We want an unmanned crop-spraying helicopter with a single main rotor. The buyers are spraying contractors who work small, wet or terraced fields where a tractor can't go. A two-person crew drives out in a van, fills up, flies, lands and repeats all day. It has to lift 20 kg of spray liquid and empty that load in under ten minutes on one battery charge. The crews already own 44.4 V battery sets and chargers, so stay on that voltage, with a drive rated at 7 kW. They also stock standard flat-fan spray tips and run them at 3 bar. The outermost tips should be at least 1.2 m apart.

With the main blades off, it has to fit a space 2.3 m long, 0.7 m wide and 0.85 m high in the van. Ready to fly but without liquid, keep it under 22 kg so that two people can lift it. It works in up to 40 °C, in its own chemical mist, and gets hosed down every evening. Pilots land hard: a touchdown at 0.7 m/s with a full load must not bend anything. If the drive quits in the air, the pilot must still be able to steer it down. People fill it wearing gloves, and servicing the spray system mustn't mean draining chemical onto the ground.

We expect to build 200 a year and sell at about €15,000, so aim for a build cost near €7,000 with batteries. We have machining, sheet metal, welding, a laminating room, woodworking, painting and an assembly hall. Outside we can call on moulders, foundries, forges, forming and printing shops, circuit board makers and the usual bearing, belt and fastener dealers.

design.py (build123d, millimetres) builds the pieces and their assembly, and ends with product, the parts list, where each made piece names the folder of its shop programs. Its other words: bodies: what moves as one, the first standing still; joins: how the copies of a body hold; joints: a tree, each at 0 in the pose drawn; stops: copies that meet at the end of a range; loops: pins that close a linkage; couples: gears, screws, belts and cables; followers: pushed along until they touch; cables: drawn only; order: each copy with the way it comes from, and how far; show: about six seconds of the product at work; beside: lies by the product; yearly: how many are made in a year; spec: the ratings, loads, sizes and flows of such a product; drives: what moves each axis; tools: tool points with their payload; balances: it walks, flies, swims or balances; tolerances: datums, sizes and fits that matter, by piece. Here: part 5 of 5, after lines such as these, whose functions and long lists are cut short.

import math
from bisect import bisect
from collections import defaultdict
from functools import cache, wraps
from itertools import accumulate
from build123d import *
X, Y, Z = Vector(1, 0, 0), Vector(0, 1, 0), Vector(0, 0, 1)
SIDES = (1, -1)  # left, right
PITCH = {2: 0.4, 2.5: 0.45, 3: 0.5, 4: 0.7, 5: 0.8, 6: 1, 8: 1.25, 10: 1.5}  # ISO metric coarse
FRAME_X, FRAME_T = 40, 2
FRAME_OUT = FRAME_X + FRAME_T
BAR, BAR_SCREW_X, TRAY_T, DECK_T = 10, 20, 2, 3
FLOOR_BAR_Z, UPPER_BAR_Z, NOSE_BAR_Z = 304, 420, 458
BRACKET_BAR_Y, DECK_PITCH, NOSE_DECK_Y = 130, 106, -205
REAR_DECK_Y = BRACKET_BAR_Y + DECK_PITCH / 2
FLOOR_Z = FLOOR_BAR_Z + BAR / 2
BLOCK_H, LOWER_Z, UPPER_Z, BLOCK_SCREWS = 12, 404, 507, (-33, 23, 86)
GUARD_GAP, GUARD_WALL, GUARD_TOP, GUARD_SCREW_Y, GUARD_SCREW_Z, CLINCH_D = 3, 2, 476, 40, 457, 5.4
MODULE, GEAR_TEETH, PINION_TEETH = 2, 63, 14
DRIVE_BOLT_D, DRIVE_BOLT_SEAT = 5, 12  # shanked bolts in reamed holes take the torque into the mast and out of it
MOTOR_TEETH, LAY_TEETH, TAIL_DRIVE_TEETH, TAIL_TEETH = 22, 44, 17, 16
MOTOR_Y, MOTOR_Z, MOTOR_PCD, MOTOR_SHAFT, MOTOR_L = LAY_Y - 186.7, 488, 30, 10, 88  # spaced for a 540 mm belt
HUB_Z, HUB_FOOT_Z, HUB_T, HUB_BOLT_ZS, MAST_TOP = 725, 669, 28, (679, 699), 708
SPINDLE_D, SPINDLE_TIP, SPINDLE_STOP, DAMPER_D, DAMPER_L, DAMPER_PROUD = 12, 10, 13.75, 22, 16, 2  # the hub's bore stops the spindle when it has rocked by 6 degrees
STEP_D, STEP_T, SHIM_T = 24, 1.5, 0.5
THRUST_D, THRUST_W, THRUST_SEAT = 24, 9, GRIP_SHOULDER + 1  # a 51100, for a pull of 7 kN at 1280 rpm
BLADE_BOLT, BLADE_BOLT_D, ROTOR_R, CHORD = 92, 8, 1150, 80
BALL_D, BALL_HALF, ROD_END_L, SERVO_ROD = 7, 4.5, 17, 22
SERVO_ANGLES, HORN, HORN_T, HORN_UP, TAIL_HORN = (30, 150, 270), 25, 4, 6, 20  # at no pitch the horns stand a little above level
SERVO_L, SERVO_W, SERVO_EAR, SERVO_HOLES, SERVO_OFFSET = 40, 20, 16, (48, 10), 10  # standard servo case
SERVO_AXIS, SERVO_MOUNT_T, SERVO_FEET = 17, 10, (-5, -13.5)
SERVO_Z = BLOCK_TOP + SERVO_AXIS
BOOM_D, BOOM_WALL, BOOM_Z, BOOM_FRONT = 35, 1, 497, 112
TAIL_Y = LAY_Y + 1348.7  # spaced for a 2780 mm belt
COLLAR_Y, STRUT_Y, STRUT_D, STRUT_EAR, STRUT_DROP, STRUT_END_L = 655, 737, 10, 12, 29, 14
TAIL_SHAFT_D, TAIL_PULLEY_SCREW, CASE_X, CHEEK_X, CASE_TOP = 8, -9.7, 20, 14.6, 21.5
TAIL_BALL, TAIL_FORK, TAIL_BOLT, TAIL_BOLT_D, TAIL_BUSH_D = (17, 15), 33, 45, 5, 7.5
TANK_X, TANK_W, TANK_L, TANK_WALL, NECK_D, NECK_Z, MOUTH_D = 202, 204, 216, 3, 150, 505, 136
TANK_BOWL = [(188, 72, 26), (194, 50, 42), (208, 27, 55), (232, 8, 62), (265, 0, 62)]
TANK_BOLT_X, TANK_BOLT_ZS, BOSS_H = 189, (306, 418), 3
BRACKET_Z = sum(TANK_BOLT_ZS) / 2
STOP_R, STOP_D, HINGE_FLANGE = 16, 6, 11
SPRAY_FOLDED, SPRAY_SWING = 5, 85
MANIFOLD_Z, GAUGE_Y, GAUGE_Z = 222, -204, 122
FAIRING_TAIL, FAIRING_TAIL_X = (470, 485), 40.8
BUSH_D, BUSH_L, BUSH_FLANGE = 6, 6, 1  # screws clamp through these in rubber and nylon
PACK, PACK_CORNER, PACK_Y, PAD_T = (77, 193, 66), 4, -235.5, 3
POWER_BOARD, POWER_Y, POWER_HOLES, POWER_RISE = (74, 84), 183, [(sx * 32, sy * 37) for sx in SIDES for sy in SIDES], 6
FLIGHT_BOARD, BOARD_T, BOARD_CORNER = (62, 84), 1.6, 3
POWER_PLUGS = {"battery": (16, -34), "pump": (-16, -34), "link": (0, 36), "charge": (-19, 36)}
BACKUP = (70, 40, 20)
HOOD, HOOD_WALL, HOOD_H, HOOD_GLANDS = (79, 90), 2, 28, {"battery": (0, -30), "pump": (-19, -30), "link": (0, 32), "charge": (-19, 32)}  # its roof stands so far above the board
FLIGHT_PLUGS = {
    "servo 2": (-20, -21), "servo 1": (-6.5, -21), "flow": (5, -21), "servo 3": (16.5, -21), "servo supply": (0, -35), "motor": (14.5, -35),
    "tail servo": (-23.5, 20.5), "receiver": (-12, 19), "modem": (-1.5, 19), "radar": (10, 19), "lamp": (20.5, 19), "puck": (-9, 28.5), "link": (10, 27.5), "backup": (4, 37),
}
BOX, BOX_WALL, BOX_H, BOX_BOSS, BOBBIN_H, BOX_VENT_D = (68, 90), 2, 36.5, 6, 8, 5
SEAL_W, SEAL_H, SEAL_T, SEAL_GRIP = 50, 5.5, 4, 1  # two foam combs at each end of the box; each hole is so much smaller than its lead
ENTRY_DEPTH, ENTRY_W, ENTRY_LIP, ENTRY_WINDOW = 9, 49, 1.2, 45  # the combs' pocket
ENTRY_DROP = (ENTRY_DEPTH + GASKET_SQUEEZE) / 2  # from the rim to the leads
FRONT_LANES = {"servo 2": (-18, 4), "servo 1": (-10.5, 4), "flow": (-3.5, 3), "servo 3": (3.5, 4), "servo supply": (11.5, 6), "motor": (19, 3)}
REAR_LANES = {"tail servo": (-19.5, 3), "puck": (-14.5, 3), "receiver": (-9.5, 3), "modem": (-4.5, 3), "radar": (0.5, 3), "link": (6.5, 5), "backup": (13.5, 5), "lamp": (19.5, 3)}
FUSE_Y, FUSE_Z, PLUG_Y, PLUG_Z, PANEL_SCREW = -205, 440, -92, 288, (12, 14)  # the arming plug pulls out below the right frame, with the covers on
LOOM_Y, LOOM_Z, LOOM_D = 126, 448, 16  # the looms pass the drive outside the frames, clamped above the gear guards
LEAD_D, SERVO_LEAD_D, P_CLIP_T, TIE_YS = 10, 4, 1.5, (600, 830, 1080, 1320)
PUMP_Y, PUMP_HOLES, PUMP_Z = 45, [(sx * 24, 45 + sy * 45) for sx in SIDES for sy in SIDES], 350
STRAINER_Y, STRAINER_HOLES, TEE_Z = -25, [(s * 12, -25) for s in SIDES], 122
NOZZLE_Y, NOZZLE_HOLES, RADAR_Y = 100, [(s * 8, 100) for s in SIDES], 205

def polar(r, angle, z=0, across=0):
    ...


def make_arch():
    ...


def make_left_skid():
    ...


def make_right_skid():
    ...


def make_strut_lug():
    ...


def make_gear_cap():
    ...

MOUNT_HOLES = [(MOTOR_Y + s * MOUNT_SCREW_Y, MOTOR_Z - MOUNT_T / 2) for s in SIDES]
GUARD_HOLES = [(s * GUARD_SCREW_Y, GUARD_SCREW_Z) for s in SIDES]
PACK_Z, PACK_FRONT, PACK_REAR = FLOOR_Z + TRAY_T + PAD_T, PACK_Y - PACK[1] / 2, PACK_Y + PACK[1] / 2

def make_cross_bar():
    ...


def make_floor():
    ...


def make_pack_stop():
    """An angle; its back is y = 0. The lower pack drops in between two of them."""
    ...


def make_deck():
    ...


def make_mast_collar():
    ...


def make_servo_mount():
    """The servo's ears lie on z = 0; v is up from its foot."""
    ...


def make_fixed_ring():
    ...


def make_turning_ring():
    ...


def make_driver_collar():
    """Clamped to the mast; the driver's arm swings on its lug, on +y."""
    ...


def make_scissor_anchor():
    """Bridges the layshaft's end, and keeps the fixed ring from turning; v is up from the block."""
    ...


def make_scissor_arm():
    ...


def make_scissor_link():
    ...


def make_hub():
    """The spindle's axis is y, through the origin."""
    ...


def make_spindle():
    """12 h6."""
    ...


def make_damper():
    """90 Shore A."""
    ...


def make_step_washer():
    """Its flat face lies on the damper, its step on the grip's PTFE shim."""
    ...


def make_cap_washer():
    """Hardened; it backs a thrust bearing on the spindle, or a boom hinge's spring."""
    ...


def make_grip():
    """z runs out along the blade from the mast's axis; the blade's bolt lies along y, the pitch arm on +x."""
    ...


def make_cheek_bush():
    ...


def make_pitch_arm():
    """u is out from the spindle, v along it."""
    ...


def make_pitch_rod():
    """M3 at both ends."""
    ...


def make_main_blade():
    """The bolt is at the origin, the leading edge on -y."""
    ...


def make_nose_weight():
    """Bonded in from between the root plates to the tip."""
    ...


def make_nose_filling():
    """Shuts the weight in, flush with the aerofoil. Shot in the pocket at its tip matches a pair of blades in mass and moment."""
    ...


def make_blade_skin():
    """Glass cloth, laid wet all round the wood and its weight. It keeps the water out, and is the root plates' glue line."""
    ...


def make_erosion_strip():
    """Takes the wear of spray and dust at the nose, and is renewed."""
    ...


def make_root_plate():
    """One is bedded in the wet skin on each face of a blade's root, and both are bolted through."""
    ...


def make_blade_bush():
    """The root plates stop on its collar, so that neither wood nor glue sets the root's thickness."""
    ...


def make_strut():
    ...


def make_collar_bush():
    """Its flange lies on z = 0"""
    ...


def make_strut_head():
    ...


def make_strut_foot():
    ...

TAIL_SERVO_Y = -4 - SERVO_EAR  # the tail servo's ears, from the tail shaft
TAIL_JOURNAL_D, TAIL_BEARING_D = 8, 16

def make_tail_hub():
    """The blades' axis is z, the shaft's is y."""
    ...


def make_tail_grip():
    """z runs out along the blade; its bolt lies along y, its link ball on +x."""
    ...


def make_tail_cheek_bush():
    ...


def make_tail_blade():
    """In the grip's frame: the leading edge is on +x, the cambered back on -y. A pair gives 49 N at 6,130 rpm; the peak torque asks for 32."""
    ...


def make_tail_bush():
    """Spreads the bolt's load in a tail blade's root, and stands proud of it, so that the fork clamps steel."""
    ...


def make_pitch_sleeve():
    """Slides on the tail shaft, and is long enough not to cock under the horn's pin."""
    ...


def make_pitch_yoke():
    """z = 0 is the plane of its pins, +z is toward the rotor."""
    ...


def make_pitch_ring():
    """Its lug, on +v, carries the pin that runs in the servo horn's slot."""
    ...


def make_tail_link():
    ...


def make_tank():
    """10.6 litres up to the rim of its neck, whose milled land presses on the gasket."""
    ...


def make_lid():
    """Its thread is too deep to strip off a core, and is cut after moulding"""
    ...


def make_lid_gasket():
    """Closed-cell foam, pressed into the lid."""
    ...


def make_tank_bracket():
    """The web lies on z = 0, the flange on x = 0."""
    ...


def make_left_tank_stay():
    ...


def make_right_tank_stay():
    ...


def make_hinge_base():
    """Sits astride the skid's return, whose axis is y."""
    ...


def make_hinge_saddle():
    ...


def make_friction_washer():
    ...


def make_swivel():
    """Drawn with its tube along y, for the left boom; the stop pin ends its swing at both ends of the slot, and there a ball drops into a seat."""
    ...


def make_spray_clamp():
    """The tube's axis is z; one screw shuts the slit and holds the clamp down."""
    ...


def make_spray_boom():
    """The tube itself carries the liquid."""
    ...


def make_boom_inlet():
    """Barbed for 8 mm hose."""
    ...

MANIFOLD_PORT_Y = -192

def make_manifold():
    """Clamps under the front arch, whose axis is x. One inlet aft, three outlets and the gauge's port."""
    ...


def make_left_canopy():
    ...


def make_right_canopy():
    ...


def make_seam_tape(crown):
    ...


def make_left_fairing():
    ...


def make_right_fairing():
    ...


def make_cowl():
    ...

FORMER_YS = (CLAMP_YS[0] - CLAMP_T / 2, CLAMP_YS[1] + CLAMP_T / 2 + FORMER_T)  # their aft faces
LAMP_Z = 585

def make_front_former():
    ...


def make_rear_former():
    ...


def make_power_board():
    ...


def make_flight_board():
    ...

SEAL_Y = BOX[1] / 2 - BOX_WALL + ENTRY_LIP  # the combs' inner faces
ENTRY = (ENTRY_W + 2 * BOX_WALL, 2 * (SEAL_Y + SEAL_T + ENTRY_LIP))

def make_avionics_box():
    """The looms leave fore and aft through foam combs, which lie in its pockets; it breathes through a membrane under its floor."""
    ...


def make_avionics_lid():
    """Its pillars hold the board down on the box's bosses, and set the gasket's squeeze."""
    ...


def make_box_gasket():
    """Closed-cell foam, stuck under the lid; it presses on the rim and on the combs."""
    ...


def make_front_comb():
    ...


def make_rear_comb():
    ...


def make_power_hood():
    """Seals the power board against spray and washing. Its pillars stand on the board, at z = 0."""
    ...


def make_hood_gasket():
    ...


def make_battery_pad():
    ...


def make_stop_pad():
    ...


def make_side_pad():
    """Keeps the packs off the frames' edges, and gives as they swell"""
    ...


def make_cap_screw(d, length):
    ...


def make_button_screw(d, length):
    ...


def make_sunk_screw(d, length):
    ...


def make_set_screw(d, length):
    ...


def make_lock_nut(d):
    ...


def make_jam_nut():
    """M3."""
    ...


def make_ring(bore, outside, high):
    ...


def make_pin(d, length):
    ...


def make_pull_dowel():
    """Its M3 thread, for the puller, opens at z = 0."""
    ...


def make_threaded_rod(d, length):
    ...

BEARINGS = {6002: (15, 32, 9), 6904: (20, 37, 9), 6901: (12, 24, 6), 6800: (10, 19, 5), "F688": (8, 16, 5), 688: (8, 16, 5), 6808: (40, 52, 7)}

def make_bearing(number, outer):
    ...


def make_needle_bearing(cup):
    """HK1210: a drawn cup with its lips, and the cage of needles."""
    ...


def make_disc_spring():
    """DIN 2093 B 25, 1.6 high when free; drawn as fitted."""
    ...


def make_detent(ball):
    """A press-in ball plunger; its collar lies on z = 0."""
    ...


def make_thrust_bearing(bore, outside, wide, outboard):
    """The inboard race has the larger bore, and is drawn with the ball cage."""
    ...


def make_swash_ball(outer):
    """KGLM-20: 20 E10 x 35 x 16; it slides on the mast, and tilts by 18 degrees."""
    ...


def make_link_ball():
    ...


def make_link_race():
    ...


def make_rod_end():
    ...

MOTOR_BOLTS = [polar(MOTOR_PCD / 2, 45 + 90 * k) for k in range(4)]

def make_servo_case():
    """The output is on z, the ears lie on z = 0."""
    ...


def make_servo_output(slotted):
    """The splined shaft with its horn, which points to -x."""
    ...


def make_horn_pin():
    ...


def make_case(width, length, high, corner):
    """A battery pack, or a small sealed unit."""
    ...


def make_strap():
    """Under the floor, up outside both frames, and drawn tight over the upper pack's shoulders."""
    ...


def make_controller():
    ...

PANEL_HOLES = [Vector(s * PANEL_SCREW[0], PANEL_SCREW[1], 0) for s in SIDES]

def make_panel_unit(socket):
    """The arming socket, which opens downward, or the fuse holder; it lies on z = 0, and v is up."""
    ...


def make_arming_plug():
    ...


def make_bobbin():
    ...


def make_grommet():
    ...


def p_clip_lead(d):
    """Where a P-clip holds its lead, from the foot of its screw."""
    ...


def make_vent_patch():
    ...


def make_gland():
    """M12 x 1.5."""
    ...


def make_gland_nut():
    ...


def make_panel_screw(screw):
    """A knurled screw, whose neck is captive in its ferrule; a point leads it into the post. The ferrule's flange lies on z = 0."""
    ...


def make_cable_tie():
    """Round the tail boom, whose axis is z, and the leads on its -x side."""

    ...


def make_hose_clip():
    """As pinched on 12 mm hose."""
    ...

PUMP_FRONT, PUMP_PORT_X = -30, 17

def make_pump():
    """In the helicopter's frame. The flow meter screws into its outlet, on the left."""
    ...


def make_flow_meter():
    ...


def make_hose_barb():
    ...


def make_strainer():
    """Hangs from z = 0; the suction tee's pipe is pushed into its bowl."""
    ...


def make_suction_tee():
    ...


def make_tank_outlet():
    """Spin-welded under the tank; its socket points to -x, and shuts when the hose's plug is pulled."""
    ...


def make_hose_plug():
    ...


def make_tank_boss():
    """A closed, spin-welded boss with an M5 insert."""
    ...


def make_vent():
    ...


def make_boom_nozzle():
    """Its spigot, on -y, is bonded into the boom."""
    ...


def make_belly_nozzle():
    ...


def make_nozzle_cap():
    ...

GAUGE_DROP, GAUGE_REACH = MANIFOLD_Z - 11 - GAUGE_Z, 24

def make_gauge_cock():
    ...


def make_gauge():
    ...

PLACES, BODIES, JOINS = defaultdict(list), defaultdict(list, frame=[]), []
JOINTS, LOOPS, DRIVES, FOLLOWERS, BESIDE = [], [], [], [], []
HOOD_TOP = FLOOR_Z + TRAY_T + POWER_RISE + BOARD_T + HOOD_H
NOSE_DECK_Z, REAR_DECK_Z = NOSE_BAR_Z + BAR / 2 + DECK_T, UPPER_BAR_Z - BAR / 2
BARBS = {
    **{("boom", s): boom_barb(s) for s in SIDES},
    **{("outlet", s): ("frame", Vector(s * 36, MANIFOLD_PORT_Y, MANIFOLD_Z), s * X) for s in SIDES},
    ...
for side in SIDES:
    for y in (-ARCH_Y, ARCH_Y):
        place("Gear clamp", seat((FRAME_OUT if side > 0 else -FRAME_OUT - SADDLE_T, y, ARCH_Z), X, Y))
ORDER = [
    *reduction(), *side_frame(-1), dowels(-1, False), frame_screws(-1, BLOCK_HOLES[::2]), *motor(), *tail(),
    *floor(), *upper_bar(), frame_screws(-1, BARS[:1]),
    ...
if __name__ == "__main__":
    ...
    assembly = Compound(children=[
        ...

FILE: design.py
        PLACES["Mast collar"][0] * make_mast_collar(),  # Mast collar-1
        *[at * make_servo_mount() for at in PLACES["Servo mount"]],  # Servo mount
        *[at * make_servo_case() for at in PLACES["Servo case"]],  # Servo case
        *[at * make_servo_output(False) for at in PLACES["Servo output"]],  # Servo output
        *[at * make_threaded_rod(3, SERVO_ROD) for at in PLACES["Servo rod"]],  # Servo rod
        *[at * make_rod_end() for at in PLACES["Rod end"]],  # Rod end
        *[at * make_link_ball() for at in PLACES["Rod end ball"]],  # Rod end ball
        PLACES["Floor"][0] * make_floor(),  # Floor-1
        *[at * make_cross_bar() for at in PLACES["Cross bar"]],  # Cross bar
        *[at * make_ring(3, 4.2, 8) for at in PLACES["Standoff"]],  # Standoff
        *[at * make_battery_pad() for at in PLACES["Battery pad"]],  # Battery pad
        *[at * make_pack_stop() for at in PLACES["Pack stop"]],  # Pack stop
        *[at * make_stop_pad() for at in PLACES["Stop pad"]],  # Stop pad
        *[at * make_side_pad() for at in PLACES["Side pad"]],  # Side pad
        PLACES["Height radar"][0] * make_case(48, 34, 18, 3),  # Height radar-1
        PLACES["Strainer"][0] * make_strainer(),  # Strainer-1
        PLACES["Suction tee"][0] * make_suction_tee(),  # Suction tee-1
        PLACES["Belly nozzle"][0] * make_belly_nozzle(),  # Belly nozzle-1
        *[at * make_nozzle_cap() for at in PLACES["Nozzle cap"]],  # Nozzle cap
        PLACES["Pump"][0] * make_pump(),  # Pump-1
        PLACES["Flow meter"][0] * make_flow_meter(),  # Flow meter-1
        PLACES["Power board"][0] * make_power_board(),  # Power board-1
        PLACES["Power hood"][0] * make_power_hood(),  # Power hood-1
        PLACES["Hood gasket"][0] * make_hood_gasket(),  # Hood gasket-1
        *[at * make_gland() for at in PLACES["Gland"]],  # Gland
        *[at * make_gland_nut() for at in PLACES["Gland nut"]],  # Gland nut
        *[at * make_ring(3.2, 7, 1) for at in PLACES["Sealing washer"]],  # Sealing washer
        PLACES["Backup pack"][0] * make_case(*BACKUP, 3),  # Backup pack-1
        PLACES["Fuse holder"][0] * make_panel_unit(False),  # Fuse holder-1
        *[at * make_deck() for at in PLACES["Deck"]],  # Deck
        PLACES["Motor controller"][0] * make_controller(),  # Motor controller-1
        PLACES["Receiver"][0] * make_case(40, 30, 12, 2),  # Receiver-1
        PLACES["Radio modem"][0] * make_case(40, 48, 14, 2),  # Radio modem-1
        *[at * make_bobbin() for at in PLACES["Bobbin"]],  # Bobbin
        PLACES["Avionics box"][0] * make_avionics_box(),  # Avionics box-1
        PLACES["Vent patch"][0] * make_vent_patch(),  # Vent patch-1
        *[at * make_front_comb() for at in PLACES["Front comb"]],  # Front comb
        *[at * make_rear_comb() for at in PLACES["Rear comb"]],  # Rear comb
        PLACES["Box gasket"][0] * make_box_gasket(),  # Box gasket-1
        PLACES["Flight board"][0] * make_flight_board(),  # Flight board-1
        PLACES["Avionics lid"][0] * make_avionics_lid(),  # Avionics lid-1
        *[at * make_tank_bracket() for at in PLACES["Tank bracket"]],  # Tank bracket
        PLACES["Left tank stay"][0] * make_left_tank_stay(),  # Left tank stay-1
        PLACES["Right tank stay"][0] * make_right_tank_stay(),  # Right tank stay-1
        *[at * make_arch() for at in PLACES["Arch"]],  # Arch
        PLACES["Left skid"][0] * make_left_skid(),  # Left skid-1
        PLACES["Right skid"][0] * make_right_skid(),  # Right skid-1
        *[at * make_strut_lug() for at in PLACES["Strut lug"]],  # Strut lug
        PLACES["Manifold"][0] * make_manifold(),  # Manifold-1
        *[at * make_gear_cap() for at in PLACES["Gear cap"]],  # Gear cap
        *[at * make_hose_barb() for at in PLACES["Hose barb"]],  # Hose barb
        PLACES["Gauge cock"][0] * make_gauge_cock(),  # Gauge cock-1
        PLACES["Gauge"][0] * make_gauge(),  # Gauge-1
        *[at * make_hinge_base() for at in PLACES["Hinge base"]],  # Hinge base
        *[at * make_pin(STOP_D, 16) for at in PLACES["Stop pin"]],  # Stop pin
        *[at * make_friction_washer() for at in PLACES["Friction washer"]],  # Friction washer
        *[at * make_swivel() for at in PLACES["Swivel"]],  # Swivel
        *[at * make_spray_boom() for at in PLACES["Spray boom"]],  # Spray boom
        *[at * make_boom_inlet() for at in PLACES["Boom inlet"]],  # Boom inlet
        *[at * make_boom_nozzle() for at in PLACES["Boom nozzle"]],  # Boom nozzle
        *[at * make_spray_clamp() for at in PLACES["Spray clamp"]],  # Spray clamp
        *[at * make_disc_spring() for at in PLACES["Disc spring"]],  # Disc spring
        *[at * make_detent(False) for at in PLACES["Detent"]],  # Detent
        *[at * make_detent(True) for at in PLACES["Detent ball"]],  # Detent ball
        *[at * make_cap_washer() for at in PLACES["Cap washer"]],  # Cap washer
        *[at * make_hinge_saddle() for at in PLACES["Hinge saddle"]],  # Hinge saddle
        *[at * make_strut() for at in PLACES["Strut"]],  # Strut
        *[at * make_strut_head() for at in PLACES["Strut head"]],  # Strut head
        *[at * make_strut_foot() for at in PLACES["Strut foot"]],  # Strut foot
        *[at * make_collar_bush() for at in PLACES["Collar bush"]],  # Collar bush
        PLACES["Scissor anchor"][0] * make_scissor_anchor(),  # Scissor anchor-1
        PLACES["Turning ring"][0] * make_turning_ring(),  # Turning ring-1
        PLACES["Fixed ring"][0] * make_fixed_ring(),  # Fixed ring-1
        PLACES["Swash ball socket"][0] * make_swash_ball(True),  # Swash ball socket-1
        PLACES["Swash ball"][0] * make_swash_ball(False),  # Swash ball-1
        PLACES["Bearing 6808 outer"][0] * make_bearing(6808, True),  # Bearing 6808 outer-1
        PLACES["Bearing 6808 inner"][0] * make_bearing(6808, False),  # Bearing 6808 inner-1
        *[at * make_ring(3.2, 9, 0.8) for at in PLACES["Wide washer"]],  # Wide washer
        PLACES["Driver collar"][0] * make_driver_collar(),  # Driver collar-1
        *[at * make_scissor_arm() for at in PLACES["Scissor arm"]],  # Scissor arm
        *[at * make_scissor_link() for at in PLACES["Scissor link"]],  # Scissor link
        *[at * make_link_race() for at in PLACES["Link race"]],  # Link race
        *[at * make_link_ball() for at in PLACES["Link ball"]],  # Link ball
        PLACES["Cowl"][0] * make_cowl(),  # Cowl-1
        PLACES["Status lamp"][0] * make_case(40, 14, 8, 2),  # Status lamp-1
        PLACES["Front former"][0] * make_front_former(),  # Front former-1
        PLACES["Rear former"][0] * make_rear_former(),  # Rear former-1
        PLACES["Hub"][0] * make_hub(),  # Hub-1
        PLACES["Spindle"][0] * make_spindle(),  # Spindle-1
        *[at * make_damper() for at in PLACES["Damper"]],  # Damper
        *[at * make_grip() for at in PLACES["Grip"]],  # Grip
        *[at * make_pitch_arm() for at in PLACES["Pitch arm"]],  # Pitch arm
        *[at * make_cheek_bush() for at in PLACES["Cheek bush"]],  # Cheek bush
        *[at * make_needle_bearing(True) for at in PLACES["Needle cup"]],  # Needle cup
        *[at * make_needle_bearing(False) for at in PLACES["Needle cage"]],  # Needle cage
        *[at * make_ring(SPINDLE_D + 0.2, 20, SHIM_T) for at in PLACES["Grip shim"]],  # Grip shim
        PLACES["Bearing 6800 outer"][0] * make_bearing(6800, True),  # Bearing 6800 outer-1
        PLACES["Bearing 6800 inner"][0] * make_bearing(6800, False),  # Bearing 6800 inner-1
        *[at * make_thrust_bearing(SPINDLE_TIP, THRUST_D, THRUST_W, False) for at in PLACES["Thrust race"]],  # Thrust race
        *[at * make_thrust_bearing(SPINDLE_TIP, THRUST_D, THRUST_W, True) for at in PLACES["Thrust washer"]],  # Thrust washer
        *[at * make_step_washer() for at in PLACES["Step washer"]],  # Step washer
        *[at * make_pitch_rod() for at in PLACES["Pitch rod"]],  # Pitch rod
        PLACES["Pitch sleeve"][0] * make_pitch_sleeve(),  # Pitch sleeve-1
        PLACES["Pitch yoke"][0] * make_pitch_yoke(),  # Pitch yoke-1
        PLACES["Pitch ring"][0] * make_pitch_ring(),  # Pitch ring-1
        PLACES["Tail hub"][0] * make_tail_hub(),  # Tail hub-1
        *[at * make_tail_grip() for at in PLACES["Tail grip"]],  # Tail grip
        *[at * make_thrust_bearing(TAIL_JOURNAL_D, TAIL_BEARING_D, 5, False) for at in PLACES["Tail thrust race"]],  # Tail thrust race
        *[at * make_thrust_bearing(TAIL_JOURNAL_D, TAIL_BEARING_D, 5, True) for at in PLACES["Tail thrust washer"]],  # Tail thrust washer
        *[at * make_bearing(688, True) for at in PLACES["Bearing 688 outer"]],  # Bearing 688 outer
        *[at * make_bearing(688, False) for at in PLACES["Bearing 688 inner"]],  # Bearing 688 inner
        *[at * make_ring(TAIL_JOURNAL_D, 10, 0.5) for at in PLACES["Shim ring"]],  # Shim ring
        *[at * make_ring(5.3, 10, 1) for at in PLACES["Washer M5"]],  # Washer M5
        *[at * make_ring(6.4, 12, 1.6) for at in PLACES["Washer M6"]],  # Washer M6
        *[at * make_tail_blade() for at in PLACES["Tail blade"]],  # Tail blade
        *[at * make_tail_bush() for at in PLACES["Tail bush"]],  # Tail bush
        *[at * make_tail_cheek_bush() for at in PLACES["Tail cheek bush"]],  # Tail cheek bush
        *[at * make_tail_link() for at in PLACES["Tail link"]],  # Tail link
        PLACES["Tail servo case"][0] * make_servo_case(),  # Tail servo case-1
        PLACES["Tail servo output"][0] * make_servo_output(True),  # Tail servo output-1
        PLACES["Horn pin"][0] * make_horn_pin(),  # Horn pin-1
        PLACES["Left fairing"][0] * make_left_fairing(),  # Left fairing-1
        *[at * make_grommet() for at in PLACES["Grommet"]],  # Grommet
        PLACES["Right fairing"][0] * make_right_fairing(),  # Right fairing-1
        *[at * make_tank() for at in PLACES["Tank"]],  # Tank
        *[at * make_tank_outlet() for at in PLACES["Tank outlet"]],  # Tank outlet
        *[at * make_hose_plug() for at in PLACES["Hose plug"]],  # Hose plug
        *[at * make_tank_boss() for at in PLACES["Tank boss"]],  # Tank boss
        *[at * make_lid() for at in PLACES["Lid"]],  # Lid
        *[at * make_vent() for at in PLACES["Lid vent"]],  # Lid vent
        *[at * make_lid_gasket() for at in PLACES["Lid gasket"]],  # Lid gasket
        *[at * make_hose_clip() for at in PLACES["Hose clip"]],  # Hose clip
        *[at * make_cable_tie() for at in PLACES["Cable tie"]],  # Cable tie
        *[at * make_case(*PACK, PACK_CORNER) for at in PLACES["Battery"]],  # Battery
        *[at * make_strap() for at in PLACES["Battery strap"]],  # Battery strap
        PLACES["Left canopy"][0] * make_left_canopy(),  # Left canopy-1
        PLACES["Right canopy"][0] * make_right_canopy(),  # Right canopy-1
        PLACES["Keel tape"][0] * make_seam_tape(False),  # Keel tape-1
        PLACES["Crown tape"][0] * make_seam_tape(True),  # Crown tape-1
        *[at * make_panel_screw(False) for at in PLACES["Canopy ferrule"]],  # Canopy ferrule
        *[at * make_panel_screw(True) for at in PLACES["Canopy screw"]],  # Canopy screw
        PLACES["Arming plug"][0] * make_arming_plug(),  # Arming plug-1
        *[at * make_main_blade() for at in PLACES["Main blade"]],  # Main blade
        *[at * make_blade_bush() for at in PLACES["Blade bush"]],  # Blade bush
        *[at * make_root_plate() for at in PLACES["Root plate"]],  # Root plate
        *[at * make_nose_weight() for at in PLACES["Nose weight"]],  # Nose weight
        *[at * make_nose_filling() for at in PLACES["Nose filling"]],  # Nose filling
        *[at * make_blade_skin() for at in PLACES["Blade skin"]],  # Blade skin
        *[at * make_erosion_strip() for at in PLACES["Erosion strip"]],  # Erosion strip
        *[at * make_button_screw(4, 12) for at in PLACES["Button screw M4x12"]],  # Button screw M4x12
        *[at * make_cap_screw(DRIVE_BOLT_D, 32) for at in PLACES["Drive bolt M5x32"]],  # Drive bolt M5x32
        *[at * make_lock_nut(5) for at in PLACES["Lock nut M5"]],  # Lock nut M5
        *[at * make_lock_nut(4) for at in PLACES["Lock nut M4"]],  # Lock nut M4
        PLACES["Button screw M10x16"][0] * make_button_screw(10, 16),  # Button screw M10x16-1
        PLACES["Dowel 4x18"][0] * make_pin(4, 18),  # Dowel 4x18-1
        *[at * make_pull_dowel() for at in PLACES["Pull dowel"]],  # Pull dowel
        *[at * make_pin(6, 14) for at in PLACES["Dowel 6x14"]],  # Dowel 6x14
        *[at * make_set_screw(4, 5) for at in PLACES["Set screw M4x5"]],  # Set screw M4x5
        PLACES["Cap screw M6x10"][0] * make_cap_screw(6, 10),  # Cap screw M6x10-1
        *[at * make_cap_screw(6, 16) for at in PLACES["Cap screw M6x16"]],  # Cap screw M6x16
        *[at * make_button_screw(3, 8) for at in PLACES["Button screw M3x8"]],  # Button screw M3x8
        *[at * make_button_screw(4, 10) for at in PLACES["Button screw M4x10"]],  # Button screw M4x10
        *[at * make_cap_screw(3, 35) for at in PLACES["Cap screw M3x35"]],  # Cap screw M3x35
        PLACES["Set screw M3x5"][0] * make_set_screw(3, 5),  # Set screw M3x5-1
        *[at * make_cap_screw(4, 20) for at in PLACES["Cap screw M4x20"]],  # Cap screw M4x20
        *[at * make_button_screw(4, 14) for at in PLACES["Button screw M4x14"]],  # Button screw M4x14
        *[at * make_button_screw(4, 16) for at in PLACES["Button screw M4x16"]],  # Button screw M4x16
        *[at * make_button_screw(4, 8) for at in PLACES["Button screw M4x8"]],  # Button screw M4x8
        *[at * make_button_screw(5, 10) for at in PLACES["Button screw M5x10"]],  # Button screw M5x10
        *[at * make_sunk_screw(3, 12) for at in PLACES["Sunk screw M3x12"]],  # Sunk screw M3x12
        *[at * make_button_screw(3, 10) for at in PLACES["Button screw M3x10"]],  # Button screw M3x10
        *[at * make_jam_nut() for at in PLACES["Jam nut M3"]],  # Jam nut M3
        *[at * make_cap_screw(3, 12) for at in PLACES["Cap screw M3x12"]],  # Cap screw M3x12
        *[at * make_cap_screw(3, 16) for at in PLACES["Cap screw M3x16"]],  # Cap screw M3x16
        *[at * make_cap_screw(3, 6) for at in PLACES["Cap screw M3x6"]],  # Cap screw M3x6
        *[at * make_button_screw(3, 35) for at in PLACES["Button screw M3x35"]],  # Button screw M3x35
        *[at * make_cap_screw(3, 45) for at in PLACES["Cap screw M3x45"]],  # Cap screw M3x45
        *[at * make_cap_screw(4, 14) for at in PLACES["Cap screw M4x14"]],  # Cap screw M4x14
        *[at * make_cap_screw(4, 16) for at in PLACES["Cap screw M4x16"]],  # Cap screw M4x16
        *[at * make_button_screw(6, 55) for at in PLACES["Button screw M6x55"]],  # Button screw M6x55
        *[at * make_lock_nut(6) for at in PLACES["Lock nut M6"]],  # Lock nut M6
        *[at * make_cap_screw(3, 25) for at in PLACES["Cap screw M3x25"]],  # Cap screw M3x25
        PLACES["Cap screw M4x45"][0] * make_cap_screw(4, 45),  # Cap screw M4x45-1
        *[at * make_button_screw(3, 6) for at in PLACES["Button screw M3x6"]],  # Button screw M3x6
        *[at * make_cap_screw(3, 14) for at in PLACES["Cap screw M3x14"]],  # Cap screw M3x14
        *[at * make_pin(3, 12) for at in PLACES["Dowel 3x12"]],  # Dowel 3x12
        *[at * make_cap_screw(BLADE_BOLT_D, 45) for at in PLACES["Blade bolt M8x45"]],  # Blade bolt M8x45
        *[at * make_lock_nut(8) for at in PLACES["Lock nut M8"]],  # Lock nut M8
        *[at * make_button_screw(4, 25) for at in PLACES["Button screw M4x25"]],  # Button screw M4x25
        *[at * make_cap_screw(TAIL_BOLT_D, 30) for at in PLACES["Blade bolt M5x30"]],  # Blade bolt M5x30
        *[at * make_lock_nut(3) for at in PLACES["Lock nut M3"]],  # Lock nut M3
        *[at * make_pin(2, 8) for at in PLACES["Dowel 2x8"]],  # Dowel 2x8
        *[at * make_set_screw(3, 4) for at in PLACES["Set screw M3x4"]],  # Set screw M3x4
        *[at * make_button_screw(4, 16) for at in PLACES["Cover screw M4x16"]],  # Cover screw M4x16
        *[at * make_button_screw(6, 8) for at in PLACES["Cover screw M6x8"]],  # Cover screw M6x8
        *[at * make_cap_screw(5, 12) for at in PLACES["Cap screw M5x12"]],  # Cap screw M5x12
        *[at * make_cap_screw(5, 16) for at in PLACES["Cap screw M5x16"]],  # Cap screw M5x16
    ])


def made(name, material, finish, **more):
    return {name: {"folder": name.lower().replace(" ", "_"), "material": material, "finish": finish, **more}}


def thread(male, d, start, end, pitch=None):
    return {"male": male, "d": d, "pitch": pitch or PITCH[d], "from": tuple(Vector(start)), "to": tuple(Vector(end))}


def unit(bought, finish, grams, **more):
    return {"bought": bought, "finish": finish, "grams": grams, **more}


AL, HARD_AL, SHEET_AL, SHAFT = "aluminium 6061-T6", "aluminium 7075-T6", "aluminium 5052-H32", "hardened shaft steel"
BLACK, BRIGHT, DARK = "#1b1b1d anodised aluminium", "aluminium", "black plastic"
MADE = [
    (AL, BRIGHT, ("Arch", "Left skid", "Right skid", "Strut lug", "Hinge base", "Hinge saddle", "Swivel", "Spray clamp", "Gear clamp", "Gear cap", "Cross bar", "Bearing block", "Upper bearing block", "Gear ring", "Motor mount", "Boom clamp", "Canopy post", "Fairing post", "Mast collar", "Servo mount", "Puck plate", "Boom inlet", "Pack stop", "Fairing clamp")),
    (AL, BRIGHT, ("Lay pulley", "Motor pulley", "Tail drive pulley", "Tail pulley", "Motor flange", "Tail flange")),
    (AL, BLACK, ("Side frame", "Shear web", "Floor", "Deck", "Tail boom", "Strut", "Strut clamp", "Spray boom", "Fin", "Root plate")),
    (AL, "#e0672a anodised aluminium", ("Boom collar",)),
    (HARD_AL, BLACK, ("Hub", "Grip", "Pitch arm", "Fixed ring", "Turning ring", "Driver collar", "Scissor anchor", "Scissor arm", "Scissor link", "Tail case", "Tail grip", "Pitch yoke", "Pitch ring", "Tail link")),
    (HARD_AL, BRIGHT, ("Gear hub", "Collar bush")),
    (SHEET_AL, BRIGHT, ("Tank bracket", "Left tank stay", "Right tank stay")),
    (SHAFT, "chrome", ("Layshaft", "Spindle", "Tail shaft")),
    ("alloy steel 42CrMo4", "blackened steel", ("Tail hub",)),
    ("alloy steel 42CrMo4", "nickel", ("Pinion", "Mast")),
    ("stainless steel 420", "stainless steel", ("Cap washer",)),
    ("stainless steel 303", "stainless steel", ("Step washer", "End washer", "Blade bush", "Tail bush", "Cheek bush", "Tail cheek bush")),
    ("stainless steel 304", "stainless steel", ("Pitch rod",)),
    ("brass C360", "brass", ("Nose weight",)),
    ("phosphor bronze", "bronze", ("Pitch sleeve",)),
    ("acetal (POM)", "white plastic", ("Main gear", "Friction washer")),
    ("acetal (POM)", DARK, ("Manifold",)),
    ("ASA", "#f2f0ea plastic", ("Left canopy", "Right canopy", "Left fairing", "Right fairing")),
    ("ASA", "#16181d plastic", ("Cowl", "Front former", "Rear former")),
    ("PA12", "#16181d plastic", ("Strut head", "Strut foot", "Avionics box", "Avionics lid", "Power hood", "Gear guard")),
    ("PA6-GF30", "#16181d plastic", ("Tail blade",)),
    ("rubber NBR", "black rubber", ("Damper",)),
    ("foam", "black rubber", ("Battery pad", "Stop pad", "Side pad", "Lid gasket", "Hood gasket", "Box gasket", "Front comb", "Rear comb")),
    ("spruce", "spruce", ("Main blade",)),
    ("FR4", "green", ("Power board", "Flight board")),
]
STANDARDS = {"Cap screw": "ISO4762", "Button screw": "ISO7380", "Cover screw": "ISO7380", "Sunk screw": "ISO10642", "Set screw": "ISO4026", "Lock nut": "ISO10511", "Jam nut": "ISO4032", "Washer": "ISO7089", "Dowel": "ISO2338"}
MOTOR = "brushless helicopter outrunner motor with fan, 44.4 V 7 kW, 330 rpm/V"
SERVO = "waterproof metal-gear servo with aluminium horn, 7.4 V 4 N m"
TAIL_SERVO = "waterproof fast tail servo with slotted horn, 7.4 V 2 N m"
NEEDLES, DETENT = "drawn-cup needle roller bearing HK1210", "stainless press-in ball plunger 8 mm, 25 N"

COUPLING, THUMB_SCREW = "spin-weld elbow with shut-off quick coupling for 8 mm hose, FKM seals", "captive knurled panel screw M4, with its ferrule"
TAPE = "glass tape 24 mm in epoxy resin"
BOUGHT = {
    **{name: {"bought": f"{STANDARDS[kind]} {size}", **({"finish": "blackened steel"} if kind == "Cover screw" else {})} for name in PLACES for kind, _, size in [name.rpartition(" ")] if kind in STANDARDS},
    **{f"Bearing {n} {ring}": {"bought": f"BEARING {n}"} for n in BEARINGS if n not in (6808, 6904, "F688") for ring in ("inner", "outer")},
    "Standoff": {"bought": "STANDOFF M3x8"},
    "Clinch nut": {"bought": "CLINCH M4"},
    "Gland": {"bought": "GLAND M12"},
    "Servo rod": {"bought": f"ROD M3x{SERVO_ROD}"},
    "Bearing 6808 inner": unit("stainless thin-section ball bearing 6808-2RS", "stainless steel", 13),
    "Bearing 6808 outer": unit("stainless thin-section ball bearing 6808-2RS", "stainless steel", 20),
    "Bearing 6904 inner": unit("stainless ball bearing 6904-2RS", "stainless steel", 13),
    "Bearing 6904 outer": unit("stainless ball bearing 6904-2RS", "stainless steel", 24),
    "Wave spring": unit("stainless bearing preload wave spring for a 24 bore, 3.6 free, 67 N at 1.6", "stainless steel", 0.3),
    "Pull dowel": unit("hardened pull dowel DIN 7979 D 5 x 12, with M3 thread and air flat", "steel", 1.5),
    "Bearing F688 inner": unit("stainless flanged ball bearing F688-2RS", "stainless steel", 1.5),
    "Bearing F688 outer": unit("stainless flanged ball bearing F688-2RS", "stainless steel", 2.8),
    "Thrust race": unit("stainless thrust ball bearing 51100", "stainless steel", 12),
    "Thrust washer": unit("stainless thrust ball bearing 51100", "stainless steel", 7),
    "Tail thrust race": unit("stainless thrust ball bearing F8-16M", "stainless steel", 2.5),
    "Tail thrust washer": unit("stainless thrust ball bearing F8-16M", "stainless steel", 1.4),
    "Needle cup": unit(NEEDLES, "steel", 2.2),
    "Needle cage": unit(NEEDLES, "steel", 2.4),
    "Grip shim": unit("PTFE shim washer 12 x 20 x 0.5", "white plastic", 0.2, material="PTFE"),
    "Blade bolt M8x45": unit("shanked socket bolt M8 x 45, class 12.9, plain for 32", "blackened steel", 22, threads=[thread(True, 8, Z * -32, Z * -45)]),
    "Blade bolt M5x30": unit("shanked socket bolt M5 x 30, class 12.9, plain for 21", "blackened steel", 5.9, threads=[thread(True, 5, Z * -21, Z * -30)]),
    "Drive bolt M5x32": unit("shanked socket bolt M5 x 32, class 12.9, plain for 23", "blackened steel", 6.3, threads=[thread(True, 5, Z * -23, Z * -32)]),
    "Disc spring": unit("stainless disc spring DIN 2093 B 25 x 12.2 x 0.9, 700 N as fitted", "stainless steel", 2.6),
    "Detent": unit(DETENT, "stainless steel", 1.4),
    "Detent ball": unit(DETENT, "stainless steel", 1.1),
    "Canopy ferrule": unit(THUMB_SCREW, "blackened steel", 1.2),
    "Canopy screw": unit(THUMB_SCREW, "blackened steel", 5.5, threads=[thread(True, 4, Z * -BUSH_L, Z * (-BUSH_L - 5))]),
    "Keel tape": unit(TAPE, "#f2f0ea plastic", 7),
    "Crown tape": unit(TAPE, "#f2f0ea plastic", 13),
    "Nose filling": unit("epoxy resin with light filler", "#1b1b1d paint", 16),
    "Blade skin": unit("glass cloth 110 g/m2 in black epoxy resin", "#1b1b1d paint", 43),
    "Erosion strip": unit("self-adhesive polyurethane leading-edge tape 25 x 0.3", DARK, 7),
    "Shim ring": unit("stainless shim ring 8 x 10 x 0.5", "stainless steel", 0.1),
    "Wide washer": unit("stainless wide washer ISO 7093 M3", "stainless steel", 0.35),
    "Key": unit("parallel key DIN 6885 A 4 x 4 x 18", "steel", 2.1),
    "Motor key": unit("parallel key DIN 6885 A 3 x 3 x 18", "steel", 1.2),
    "Clutch key": unit("parallel key DIN 6885 A 2 x 2 x 18", "steel", 0.55),
    "Stop pin": unit("hardened stainless dowel pin ISO 8734 6 x 16", "stainless steel", 3.5),
    "Swash ball": unit("polymer spherical plain bearing KGLM-20", "#d6c785 plastic", 5.5),
    "Swash ball socket": unit("polymer spherical plain bearing KGLM-20", DARK, 6),
    "Link ball": unit("spherical plain bearing 3 x 9 x 9", "steel", 1.2),
    "Link race": unit("spherical plain bearing 3 x 9 x 9", "brass", 0.7),
    "Rod end": unit("metal rod end M3", "blackened steel", 2.6, threads=[thread(False, 3, X * ROD_END_L, X * (ROD_END_L - 8.5))]),
    "Rod end ball": unit("metal rod end M3", "steel", 1.2),
    "Sprag bearing inner": unit("sprag clutch bearing CSK12PP, 9 N m", "steel", 12),
    "Sprag bearing outer": unit("sprag clutch bearing CSK12PP, 9 N m", "steel", 28),
    "Motor stator": unit(MOTOR, "copper", 720, threads=[thread(False, 4, p, p + Z * 7) for p in MOTOR_BOLTS]),
    "Motor rotor": unit(MOTOR, BLACK, 480),
    "Motor belt": unit("high-power toothed belt HTD 540-5M-20, 7 kW", "black rubber", 40, material="rubber"),
    "Tail belt": unit("toothed belt HTD 2780-5M-9", "black rubber", 85, material="rubber"),
    "Servo case": unit(SERVO, DARK, 68),
    "Servo output": unit(SERVO, "#b01e24 paint", 7, threads=[thread(False, 3, (-HORN, 0, SERVO_EAR), (-HORN, 0, SERVO_EAR - HORN_T))]),
    "Tail servo case": unit(TAIL_SERVO, DARK, 62),
    "Tail servo output": unit(TAIL_SERVO, BLACK, 7),
    "Horn pin": unit("shoulder screw 4 x 6, M3", "steel", 1.4, threads=[thread(True, 3, (0, 0, 0), (0, 0, -5))]),
    "Battery": unit("lithium-polymer pack 22.2 V 16 Ah with protection, thermistor and keyed sockets", "#2a4f9c plastic", 1950),
    "Battery strap": unit("hook-and-loop webbing strap 20 x 550", DARK, 14, material="nylon", flexible=True),
    "Motor controller": unit("governing motor controller 50 V 200 A with heat sink and 7.4 V 10 A servo supply", "#b01e24 paint", 260),
    "Backup pack": unit("sealed LiFePO4 receiver pack 6.6 V 1.4 Ah, 30 A, with protection, balancer, thermistor, charge lead and electronic switch", "#2a4f9c plastic", 95),
    "Arming socket": unit("anti-spark panel socket QS10, 200 A", DARK, 22, threads=[thread(False, 3, p, p + Z * 7) for p in PANEL_HOLES]),
    "Arming plug": unit("anti-spark loop plug QS10, 200 A", DARK, 20),
    "Fuse holder": unit("panel fuse holder with 58 V 7.5 A blade fuse", DARK, 14, threads=[thread(False, 3, p, p + Z * 7) for p in PANEL_HOLES]),
    "Receiver": unit("2.4 GHz control receiver 5 V", DARK, 15),
    "Radio modem": unit("900 MHz radio modem 5 V", "dark grey plastic", 28),
    "Height radar": unit("24 GHz height radar 5 V 1 W", "white plastic", 40),
    "Satellite puck": unit("satellite receiver with compass 5 V", DARK, 48),
    "Status lamp": unit("LED status lamp 5 V 1 W", "white plastic", 8),
    "Bobbin": unit("rubber vibration mount 10 x 8, M3", "black rubber", 1.5, threads=[thread(True, 3, (0, 0, 0), (0, 0, -4)), thread(False, 3, Z * BOBBIN_H, Z * (BOBBIN_H - 4))]),
    "Grommet": unit("rubber grommet 6 x 9", "black rubber", 0.5, material="rubber"),
    "Loom grommet": unit("rubber cable grommet 13 x 16", "black rubber", 0.8, material="rubber"),
    "Vent patch": unit("self-adhesive ePTFE vent membrane 12 mm", "white plastic", 0.1),
    "Servo lead clamp": unit("rubber-lined steel P-clip 4 mm", "black rubber", 2.5),
    "Lead clamp": unit("rubber-lined steel P-clip 10 mm", "black rubber", 4),
    "Gland nut": unit("nylon gland nut M12 x 1.5", DARK, 0.5, threads=[thread(False, 12, Z * 0, Z * 4, 1.5)]),
    "Sealing washer": unit("bonded sealing washer M3, FKM", "stainless steel", 0.2),
    "Cable tie": unit("nylon cable tie 3.6 x 150", DARK, 0.5, flexible=True),
    "Hose clip": unit("stainless ear hose clamp 12 mm", "stainless steel", 1),
    "Pump": unit("diaphragm pump 12 V 36 W, 2.5 l/min at 3 bar, with 4 bar bypass and FKM valves", DARK, 560, threads=[thread(False, 10, (PUMP_PORT_X, PUMP_FRONT, PUMP_Z), (PUMP_PORT_X, PUMP_FRONT + 9, PUMP_Z), 1), *(thread(False, 3, (x, y, FLOOR_Z + TRAY_T), (x, y, FLOOR_Z + TRAY_T + 8)) for x, y in PUMP_HOLES)]),
    "Flow meter": unit("turbine flow meter 5 V, 0.3 to 6 l/min, with FKM sealing ring", DARK, 18, threads=[thread(True, 10, (0, 0, 0), (0, 0, -7), 1)]),
    "Strainer": unit("suction strainer, 50 mesh", "#d6c785 plastic", 35, threads=[thread(False, 3, (x, 0, 0), (x, 0, -8)) for x, _ in STRAINER_HOLES]),
    "Suction tee": unit("push-in stem tee 12 mm, for 8 mm hose", "#c9b66a plastic", 20),
    "Hose barb": unit("hose tail M10x1, 8 mm, with FKM sealing ring", DARK, 2.5, threads=[thread(True, 10, (0, 0, 0), (0, 0, -7), 1)]),
    "Gauge cock": unit("gauge isolator with elbow M10x1 and FKM sealing rings", DARK, 45, threads=[thread(True, 10, (0, 0, 0), (0, 0, 7), 1), thread(False, 10, (0, -GAUGE_REACH, -GAUGE_DROP), (0, 9 - GAUGE_REACH, -GAUGE_DROP), 1)]),
    "Gauge": unit("pressure gauge 40 mm, 0 to 6 bar", "stainless steel", 60, threads=[thread(True, 10, (0, 0, 0), (0, 0, -7), 1)]),
    "Boom nozzle": unit("anti-drip nozzle body, end type", DARK, 26),
    "Belly nozzle": unit("anti-drip nozzle body with hose tail", DARK, 22, threads=[thread(False, 3, (x, 0, 0), (x, 0, -8)) for x, _ in NOZZLE_HOLES]),
    "Nozzle cap": unit("nozzle cap with flat-fan tip 110-02", "#e0a030 plastic", 7),
    "Tank outlet": unit(COUPLING, "#e6dfca plastic", 12, material="HDPE"),
    "Hose plug": unit(COUPLING, "#e6dfca plastic", 3),
    "Tank boss": unit("spin-weld boss with blind M5 insert", "#e6dfca plastic", 3, material="HDPE", threads=[thread(False, 5, Z * BOSS_H, Z * -7.5)]),
    "Lid vent": unit("push-in breather valve for an 8 mm hole", "black rubber", 2, material="rubber FKM"),
}

HOSE = "#cdbf72 plastic"


def cable(d, finish, *points):
    return {"d": d, "finish": finish, "through": [list(p) if isinstance(tuple(p)[0], str) else ["frame", tuple(p)] for p in points]}


def hose(first, last, *points):
    """Pushed over a hose tail at each end."""
    ends = [[(body, tuple(tip + way * run)) for run in (-14, -7, 0)] for body, tip, way in (BARBS[first], BARBS[last])]
    return cable(12, HOSE, *ends[0], *points, *ends[1][::-1])


def boom_hose(side):
    body, tip, way = BARBS["boom", side]
    sag = [(58, -194, 216), (102, -209, 185), (148, -247, 148), (179, -288, 129), (203, -302, 124), (227, -294, 123)]
    return hose(("outlet", side), ("boom", side), *((side * x, y, z) for x, y, z in sag), (body, tuple(tip + way * 8)))


def tank_hose(side):
    sag = [(138, -2, 166), (120, -7, 158), (105, -12, 145), (90, -18, 132), (72, -23, 124), (52, STRAINER_Y, TEE_Z - 1)]
    return hose(("tank", side), ("tee", side), *((side * x, y, z) for x, y, z in sag))


def gland(name):
    """Down through the power board's hood, to its plug."""
    (u, v), (x, y) = HOOD_GLANDS[name], POWER_PLUGS[name]
    return [*((u, POWER_Y + v, HOOD_TOP + z) for z in (26, 8, -9)), (x, POWER_Y + y, HOOD_TOP - HOOD_H + 11)]


def loom(name, *points):
    """From a plug on the flight board, out through its lane in the box's combs."""
    (x, y), (lane, d), base = FLIGHT_PLUGS[name], (FRONT_LANES | REAR_LANES)[name], REAR_DECK_Z + BOBBIN_H
    z, ends = base + BOX_H - ENTRY_DROP, [math.copysign(v, y) for v in (SEAL_Y - ENTRY_LIP, SEAL_Y + SEAL_T / 2, ENTRY[1] / 2)]
    plug = base + BOX_BOSS + BOARD_T + (14 if "servo" in name or name == "backup" else 10)
    bend = [((x + 3 * lane) / 4, REAR_DECK_Y + (y + ends[0]) / 2, z - 2)] if abs(ends[0] - y) > 13 else []
    return cable(d, WIRE, (x, REAR_DECK_Y + y, plug), *bend, *((lane, REAR_DECK_Y + end, z) for end in ends), *points)


def along_boom(x, z, first, last):
    """Tied along the boom's right side, and over the fairing's clamp."""
    return [(x - 4.5 * (y == FAIRING_TAIL[0]), y, BOOM_Z + z) for y in range(first, last, 50)]


LEFT_LOOM = {"servo supply": (-2, 0), "fuse": (2.5, -1.7), "servo 3": (2.5, 1.7), "motor": (-0.3, 3.5)}  # each lead's place in the left clamps, in x and z


def clamped(name, count):
    """Through the first of the left frame's clamps: two on the gear guard, and one on the motor's mount."""
    lead, (dx, dz) = p_clip_lead(LEAD_D), LEFT_LOOM[name]
    spots = [*((FRAME_OUT + GUARD_WALL, y, z + lead.X) for y, z in GUARD_HOLES), (FRAME_OUT, MOUNT_HOLES[1][0], MOUNT_HOLES[1][1] - lead.X)]
    return [(x + lead.Z + dx, y + s * 6, z + dz) for x, y, z in spots[:count] for s in SIDES]


def service_loop(name, side, y, z, x):
    """Out through a frame's grommet, and once round a loop that lets the avionics deck be drawn out aft."""
    ring = [(side * (x + 1 + k * 0.7), LOOM_Y - 18 + 19 * math.sin(a), LOOM_Z + 30 - 19 * math.cos(a)) for k in range(1, 7) for a in [math.radians(-52 * k - 20)]]
    return [(FRONT_LANES[name][0] + side * 4, y + 1, z + 4), (side * 32, y, z), (side * (FRAME_X + 1), y, z), (side * (x + 2), y - 5, z + 2), *ring, (side * (x + 4), LOOM_Y - 22, LOOM_Z + 10)]


WIRE, RED_WIRE = "black rubber", "red rubber"
PANEL_X, CONTROLLER_Z = FRAME_OUT + 8, NOSE_DECK_Z + 15
P_CLIP_DROP, SERVO_CLIP = p_clip_lead(LEAD_D).X, p_clip_lead(SERVO_LEAD_D)
HOSES = [
    *(run(side) for run in (boom_hose, tank_hose) for side in SIDES),
    hose("strainer", "pump", (-6, -84, 287), (-12, -101, 314), (-16, -84, PUMP_Z - 8)),
    hose("meter", "inlet", (17, -95, PUMP_Z - 12), (17, -104, 306), (16, -94, 266), (8, -100, 234)),
    hose("belly outlet", "belly", (-62, -162, 223), (-70, -125, 226), (-52, -40, 244), (-14, 34, 280)),
]
# 44.4 V, 200 A: the two packs in series, on 25 mm2 silicone leads; minus goes straight to the motor controller, plus through the arming plug; 3 phases of 16 mm2 from there to the motor. Pulling the plug stops the motor.
# 7.4 V, 10 A (25 A peak): from the motor controller to the flight board, on two pairs of latching 10 A contacts; from there, with a pulse, to each of the four servos, on the same contacts. Throttle and throttle hold have a plug of their own.
# 6.6 V, 30 A: the backup pack takes over that rail, each source having an ideal diode, so that the rotor can be steered down in autorotation. The flight board switches it off on the ground, once the arming plug is out.
# 7.2 V, 0.3 A: the power board charges the backup pack by its charge lead whenever the arming plug is in. The processor reads pack, link and servos' rail, and refuses to arm on a low pack.
# 44.4 V, 7.5 A: from the controller's terminals through the fuse to the power board.
# 12 V, 3 A: power board to pump, switched there by a MOSFET. 7.4 V, 3 A: power board to flight board, by the link, which also carries the pump's signal and the battery's voltage.
# 5 V, 2 A: the flight board's own converter, which the link or the servos' rail feeds through a diode; with their signals, to flow meter, receiver, modem, radar, puck and lamp, each through a 0.5 A switch that limits a short.
# 3.3 V, 0.2 A: processor and sensors, from the same two diodes, and not from the 5 V rail.
LEADS = [
    cable(LEAD_D, RED_WIRE, *((20, PACK_FRONT - 34 * math.sin(a), 381 - 34 * math.cos(a)) for a in (k * math.pi / 6 for k in range(7)))),
    cable(LEAD_D, RED_WIRE, (-20, PACK_FRONT, 347), (-24, -353, 354), (-37, -363, 372), (-48, -352, 392), (-51, -328, 406), (-PANEL_X, -292, 434), *((-PANEL_X, y, NOSE_BAR_Z - P_CLIP_DROP) for y in (-266, -250, -205, -160, -144)), (-PANEL_X, -115, 439), (-PANEL_X, PLUG_Y - 8, 412), *((-PANEL_X, PLUG_Y - 7, z) for z in (380, PLUG_Z + 22))),
    cable(LEAD_D, RED_WIRE, *((-PANEL_X, PLUG_Y + 7, z) for z in (PLUG_Z + 22, 360)), (-PANEL_X, -71, 395), (-PANEL_X, -70, 420), (-PANEL_X, -82, 448), (-PANEL_X, -104, 468), *((-PANEL_X, MOUNT_HOLES[1][0] + y, MOUNT_HOLES[1][1] - P_CLIP_DROP) for y in (7, -7)), (-48, -168, 477), (-38, -187, 482), (-22, NOSE_DECK_Y + 9, CONTROLLER_Z + 2)),
    cable(LEAD_D, WIRE, (-8, PACK_FRONT, 392), (-8, -353, 401), (-8, -359, 422), (-8, -349, 441), (-8, -330, 456), (-8, -300, 463), (-8, -272, 477), (-8, NOSE_DECK_Y - 44, CONTROLLER_Z)),
    *(cable(9, WIRE, (x, NOSE_DECK_Y + 44, CONTROLLER_Z), (x, -149, MOTOR_Z - 1), (x, MOTOR_Y - 28, MOTOR_Z + 4)) for x in (-10, 0, 10)),
    cable(4, RED_WIRE, (22, FUSE_Y, CONTROLLER_Z + 2), (44, FUSE_Y, CONTROLLER_Z - 4), (PANEL_X, FUSE_Y, FUSE_Z + 22)),
    cable(4, RED_WIRE, (PANEL_X, FUSE_Y + 17, FUSE_Z + 8), (52, -165, 458), *clamped("fuse", 3)[::-1], (52, 76, 458), (47, 100, 447), (48, 113, 443), (47, 122, 443.5), (FRAME_X + 1, LOOM_Y - 1, LOOM_Z - 4.2), (33, 120, 440), (31, 117, 422), (28, 126, 402), (11, 145, 390), *gland("battery")),
    cable(4, RED_WIRE, *gland("pump")[::-1], (-15, 144, 384), (-13, 131, 380), (-11, 126, 362), (-10, PUMP_FRONT + 145, PUMP_Z + 2)),
    cable(4, RED_WIRE, *gland("charge")[::-1], (-22, 219, 384), (-29, 221, 384), (-33, 217, 370), (-32, 211, 359), (-31, POWER_Y + 1 + BACKUP[1] / 2, HOOD_TOP + BACKUP[2] / 2)),
    loom("link", (7.5, 243, 450), (12, 253, 428), (10, 248, 398), (3, 226, 390), *gland("link")),
    loom("backup", (15, 243, 450), (22, 252, 428), (22, 246, 394), (20, 224, 366), (18, POWER_Y + 1 + BACKUP[1] / 2, HOOD_TOP + BACKUP[2] / 2)),
    loom("servo 1", *service_loop("servo 1", -1, LOOM_Y, LOOM_Z + 2.5, 50), (-54, 88, 466), (-49, 78, 486), *((-FRAME_OUT - SERVO_CLIP.Z, BLOCK_SCREWS[-1] - SERVO_CLIP.X, UPPER_Z + BLOCK_H / 2 + z) for z in (-6, 6)), (-41, 70, 528), (-28, 62, 527), (-12, 52, 527), polar(16, SERVO_ANGLES[0], SERVO_Z - 6, HORN + SERVO_OFFSET)),
    loom("servo 2", *service_loop("servo 2", -1, LOOM_Y, LOOM_Z - 2.5, 45), (-48, 76, 461), *((-FRAME_OUT - GUARD_WALL - SERVO_CLIP.Z, y + s * 6, z + SERVO_CLIP.X) for y, z in GUARD_HOLES for s in SIDES), (-49, -57, 474), (-48, -58, 494), (-46, -50, 518), (-40, -38, 534), polar(16, SERVO_ANGLES[1], SERVO_Z, HORN + SERVO_OFFSET)),
    loom("servo 3", *service_loop("servo 3", 1, LOOM_Y + 3.6, LOOM_Z - 2, 54), (57, 76, 466), *clamped("servo 3", 1), (55, 16, 474), (55, 0, 488), (55, -10, 510), (50, -16, 531), polar(16, SERVO_ANGLES[2], SERVO_Z, HORN + SERVO_OFFSET)),
    loom("servo supply", *service_loop("servo supply", 1, LOOM_Y - 0.5, LOOM_Z + 3, 45), (48, 76, 463), *clamped("servo supply", 3), (47, -158, 473), (42, -178, 480), (22, -188, CONTROLLER_Z)),
    loom("motor", *service_loop("motor", 1, LOOM_Y - 4.5, LOOM_Z - 1, 50), (52, 76, 468), *clamped("motor", 3), (50, -158, 479), (42, -174, 487), (22, -180, CONTROLLER_Z + 3)),
    loom("flow", (-1, 126, 449), (12, 117, 430), (24, 106, 400), (33, 60, 392), (33, -10, 390), (24, -38, 382), (PUMP_PORT_X, PUMP_FRONT - 12, PUMP_Z + 12)),
    loom("modem", (-4.5, 243, 450), (-3, 251, 428), (-2, 244, 398), (-4, 226, 390), (-6, 214, REAR_DECK_Z - DECK_T - 14)),
    loom("receiver", (-9.5, 243, 450), (-9.5, 251, 428), (-10, 244, 396), (-12, 200, 386), (-12, 168, 390), (-12, 160, REAR_DECK_Z - DECK_T - 12)),
    loom("radar", (1, 245, 454), (16, 262, 434), (28, 258, 340), (28, 254, 298), (32, 236, 288), (34, 214, 294), (24, RADAR_Y, FLOOR_Z - 10)),
    loom("lamp", (22, 242, 460), (27, 243, 484), (26, 242, 522), (16, 234, 554), (10, FORMER_YS[1] + 4, LAMP_Z - 7)),
    loom("puck", (-15, 246, 459), (-17, 280, 484), *along_boom(-20, 0, 320, 640), (-26, COLLAR_Y + 2, BOOM_Z + 3), (-26, COLLAR_Y + 32, BOOM_Z + 10), (-32, STRUT_Y - 34, BOOM_Z + 28), (-24, STRUT_Y - 24, BOOM_Z + 34)),
    loom("tail servo", (-20, 246, 458), (-20, 280, 480), *along_boom(-19.8, -3.2, 320, 640), (-26, COLLAR_Y + 2, BOOM_Z - 3), (-25, STRUT_Y, BOOM_Z - 2), *along_boom(-20, 0, 820, 1330), (-17, TAIL_Y - 85, BOOM_Z + 14), (-11, TAIL_Y - 66, BOOM_Z + 34), (-10, TAIL_Y + TAIL_SERVO_Y - 27, BOOM_Z + CASE_TOP + SERVO_AXIS)),
]

product = {
    "name": "Electric crop-spraying helicopter",
    "yearly": 200,
    "pieces": {
        **{key: entry for material, finish, names in MADE for name in names for key, entry in made(name, material, finish).items()},
        **made("Tank", "HDPE", "#e9e2cf plastic"),
        **made("Lid", "PP", "#a81622 plastic"),
        **BOUGHT,
    },
    "bodies": BODIES,
    "joins": JOINS,
    "joints": JOINTS,
    "loops": LOOPS,
    "followers": FOLLOWERS,
    "couples": [
        {"follows": "layshaft", "drive": "main rotor", "ratio": GEAR_TEETH / PINION_TEETH, "between": ["Pinion-1", "Main gear-1"]},
        {"follows": "motor", "drive": "layshaft", "between": ["Motor pulley-1", "Lay pulley-1"], "belt": "Motor belt-1"},
        {"follows": "tail rotor", "drive": "layshaft", "ratio": TAIL_DRIVE_TEETH / TAIL_TEETH, "between": ["Tail pulley-1", "Tail drive pulley-1"], "belt": "Tail belt-1"},  # the belt twists by a quarter turn
    ],
    "stops": [{"joint": f"{hand} boom fold", "at": at, "between": [f"Swivel-{k + 1}", f"Stop pin-{k + 1}"]} for k, hand in enumerate(("left", "right")) for at in (0, SPRAY_SWING)],
    "drives": DRIVES,
    "tools": [{"on": f"Tank-{k + 1}", "at": (s * TANK_X, 0, BRACKET_Z), "payload_kg": 10} for k, s in enumerate(SIDES)],
    "tolerances": {"together": [["Side frame", name] for name in ("Bearing block", "Upper bearing block")]},  # the dowels' holes are reamed with frames and blocks screwed together, and these stay a set
    "balances": True,
    "beside": BESIDE,
    "cables": HOSES + LEADS,
    "order": ORDER,
    "show": [
        {"move": {"left boom fold": SPRAY_SWING, "right boom fold": SPRAY_SWING}, "seconds": 1.5},
        {"move": {"main rotor": 180, "servo 1": -24, "servo 2": -24, "servo 3": -24, "tail servo": 6}, "seconds": 1.5},
        {"move": {"main rotor": 540, "servo 1": 2, "servo 2": 2, "servo 3": -46, "tail servo": -20}, "seconds": 1.5, "steady": True},
        {"move": {"main rotor": 900, "servo 1": -38, "servo 2": 12, "servo 3": -13, "tail servo": 0}, "seconds": 1.5, "steady": True},
    ],
    "spec": {
        "grams": 17000,  # an estimate: 13 kg empty, and the battery
        "volts": 44.4,
        "watts": 7000,
        "loads": [{"on": "Tank-1", "newtons": 100, "way": (0, 0, -1), "at": (TANK_X, 0, TANK_BOWL[0][0])}, {"on": "Hub-1", "newtons": 385, "way": (0, 0, 1), "at": (0, 0, HUB_Z)}],
        "flows": [{"of": "water", "bar": 4, "in": tuple(BARBS["inlet"][1] - Y * 2), "out": (s * 34, MANIFOLD_PORT_Y, MANIFOLD_Z), "bore": 4} for s in SIDES],
    },
}
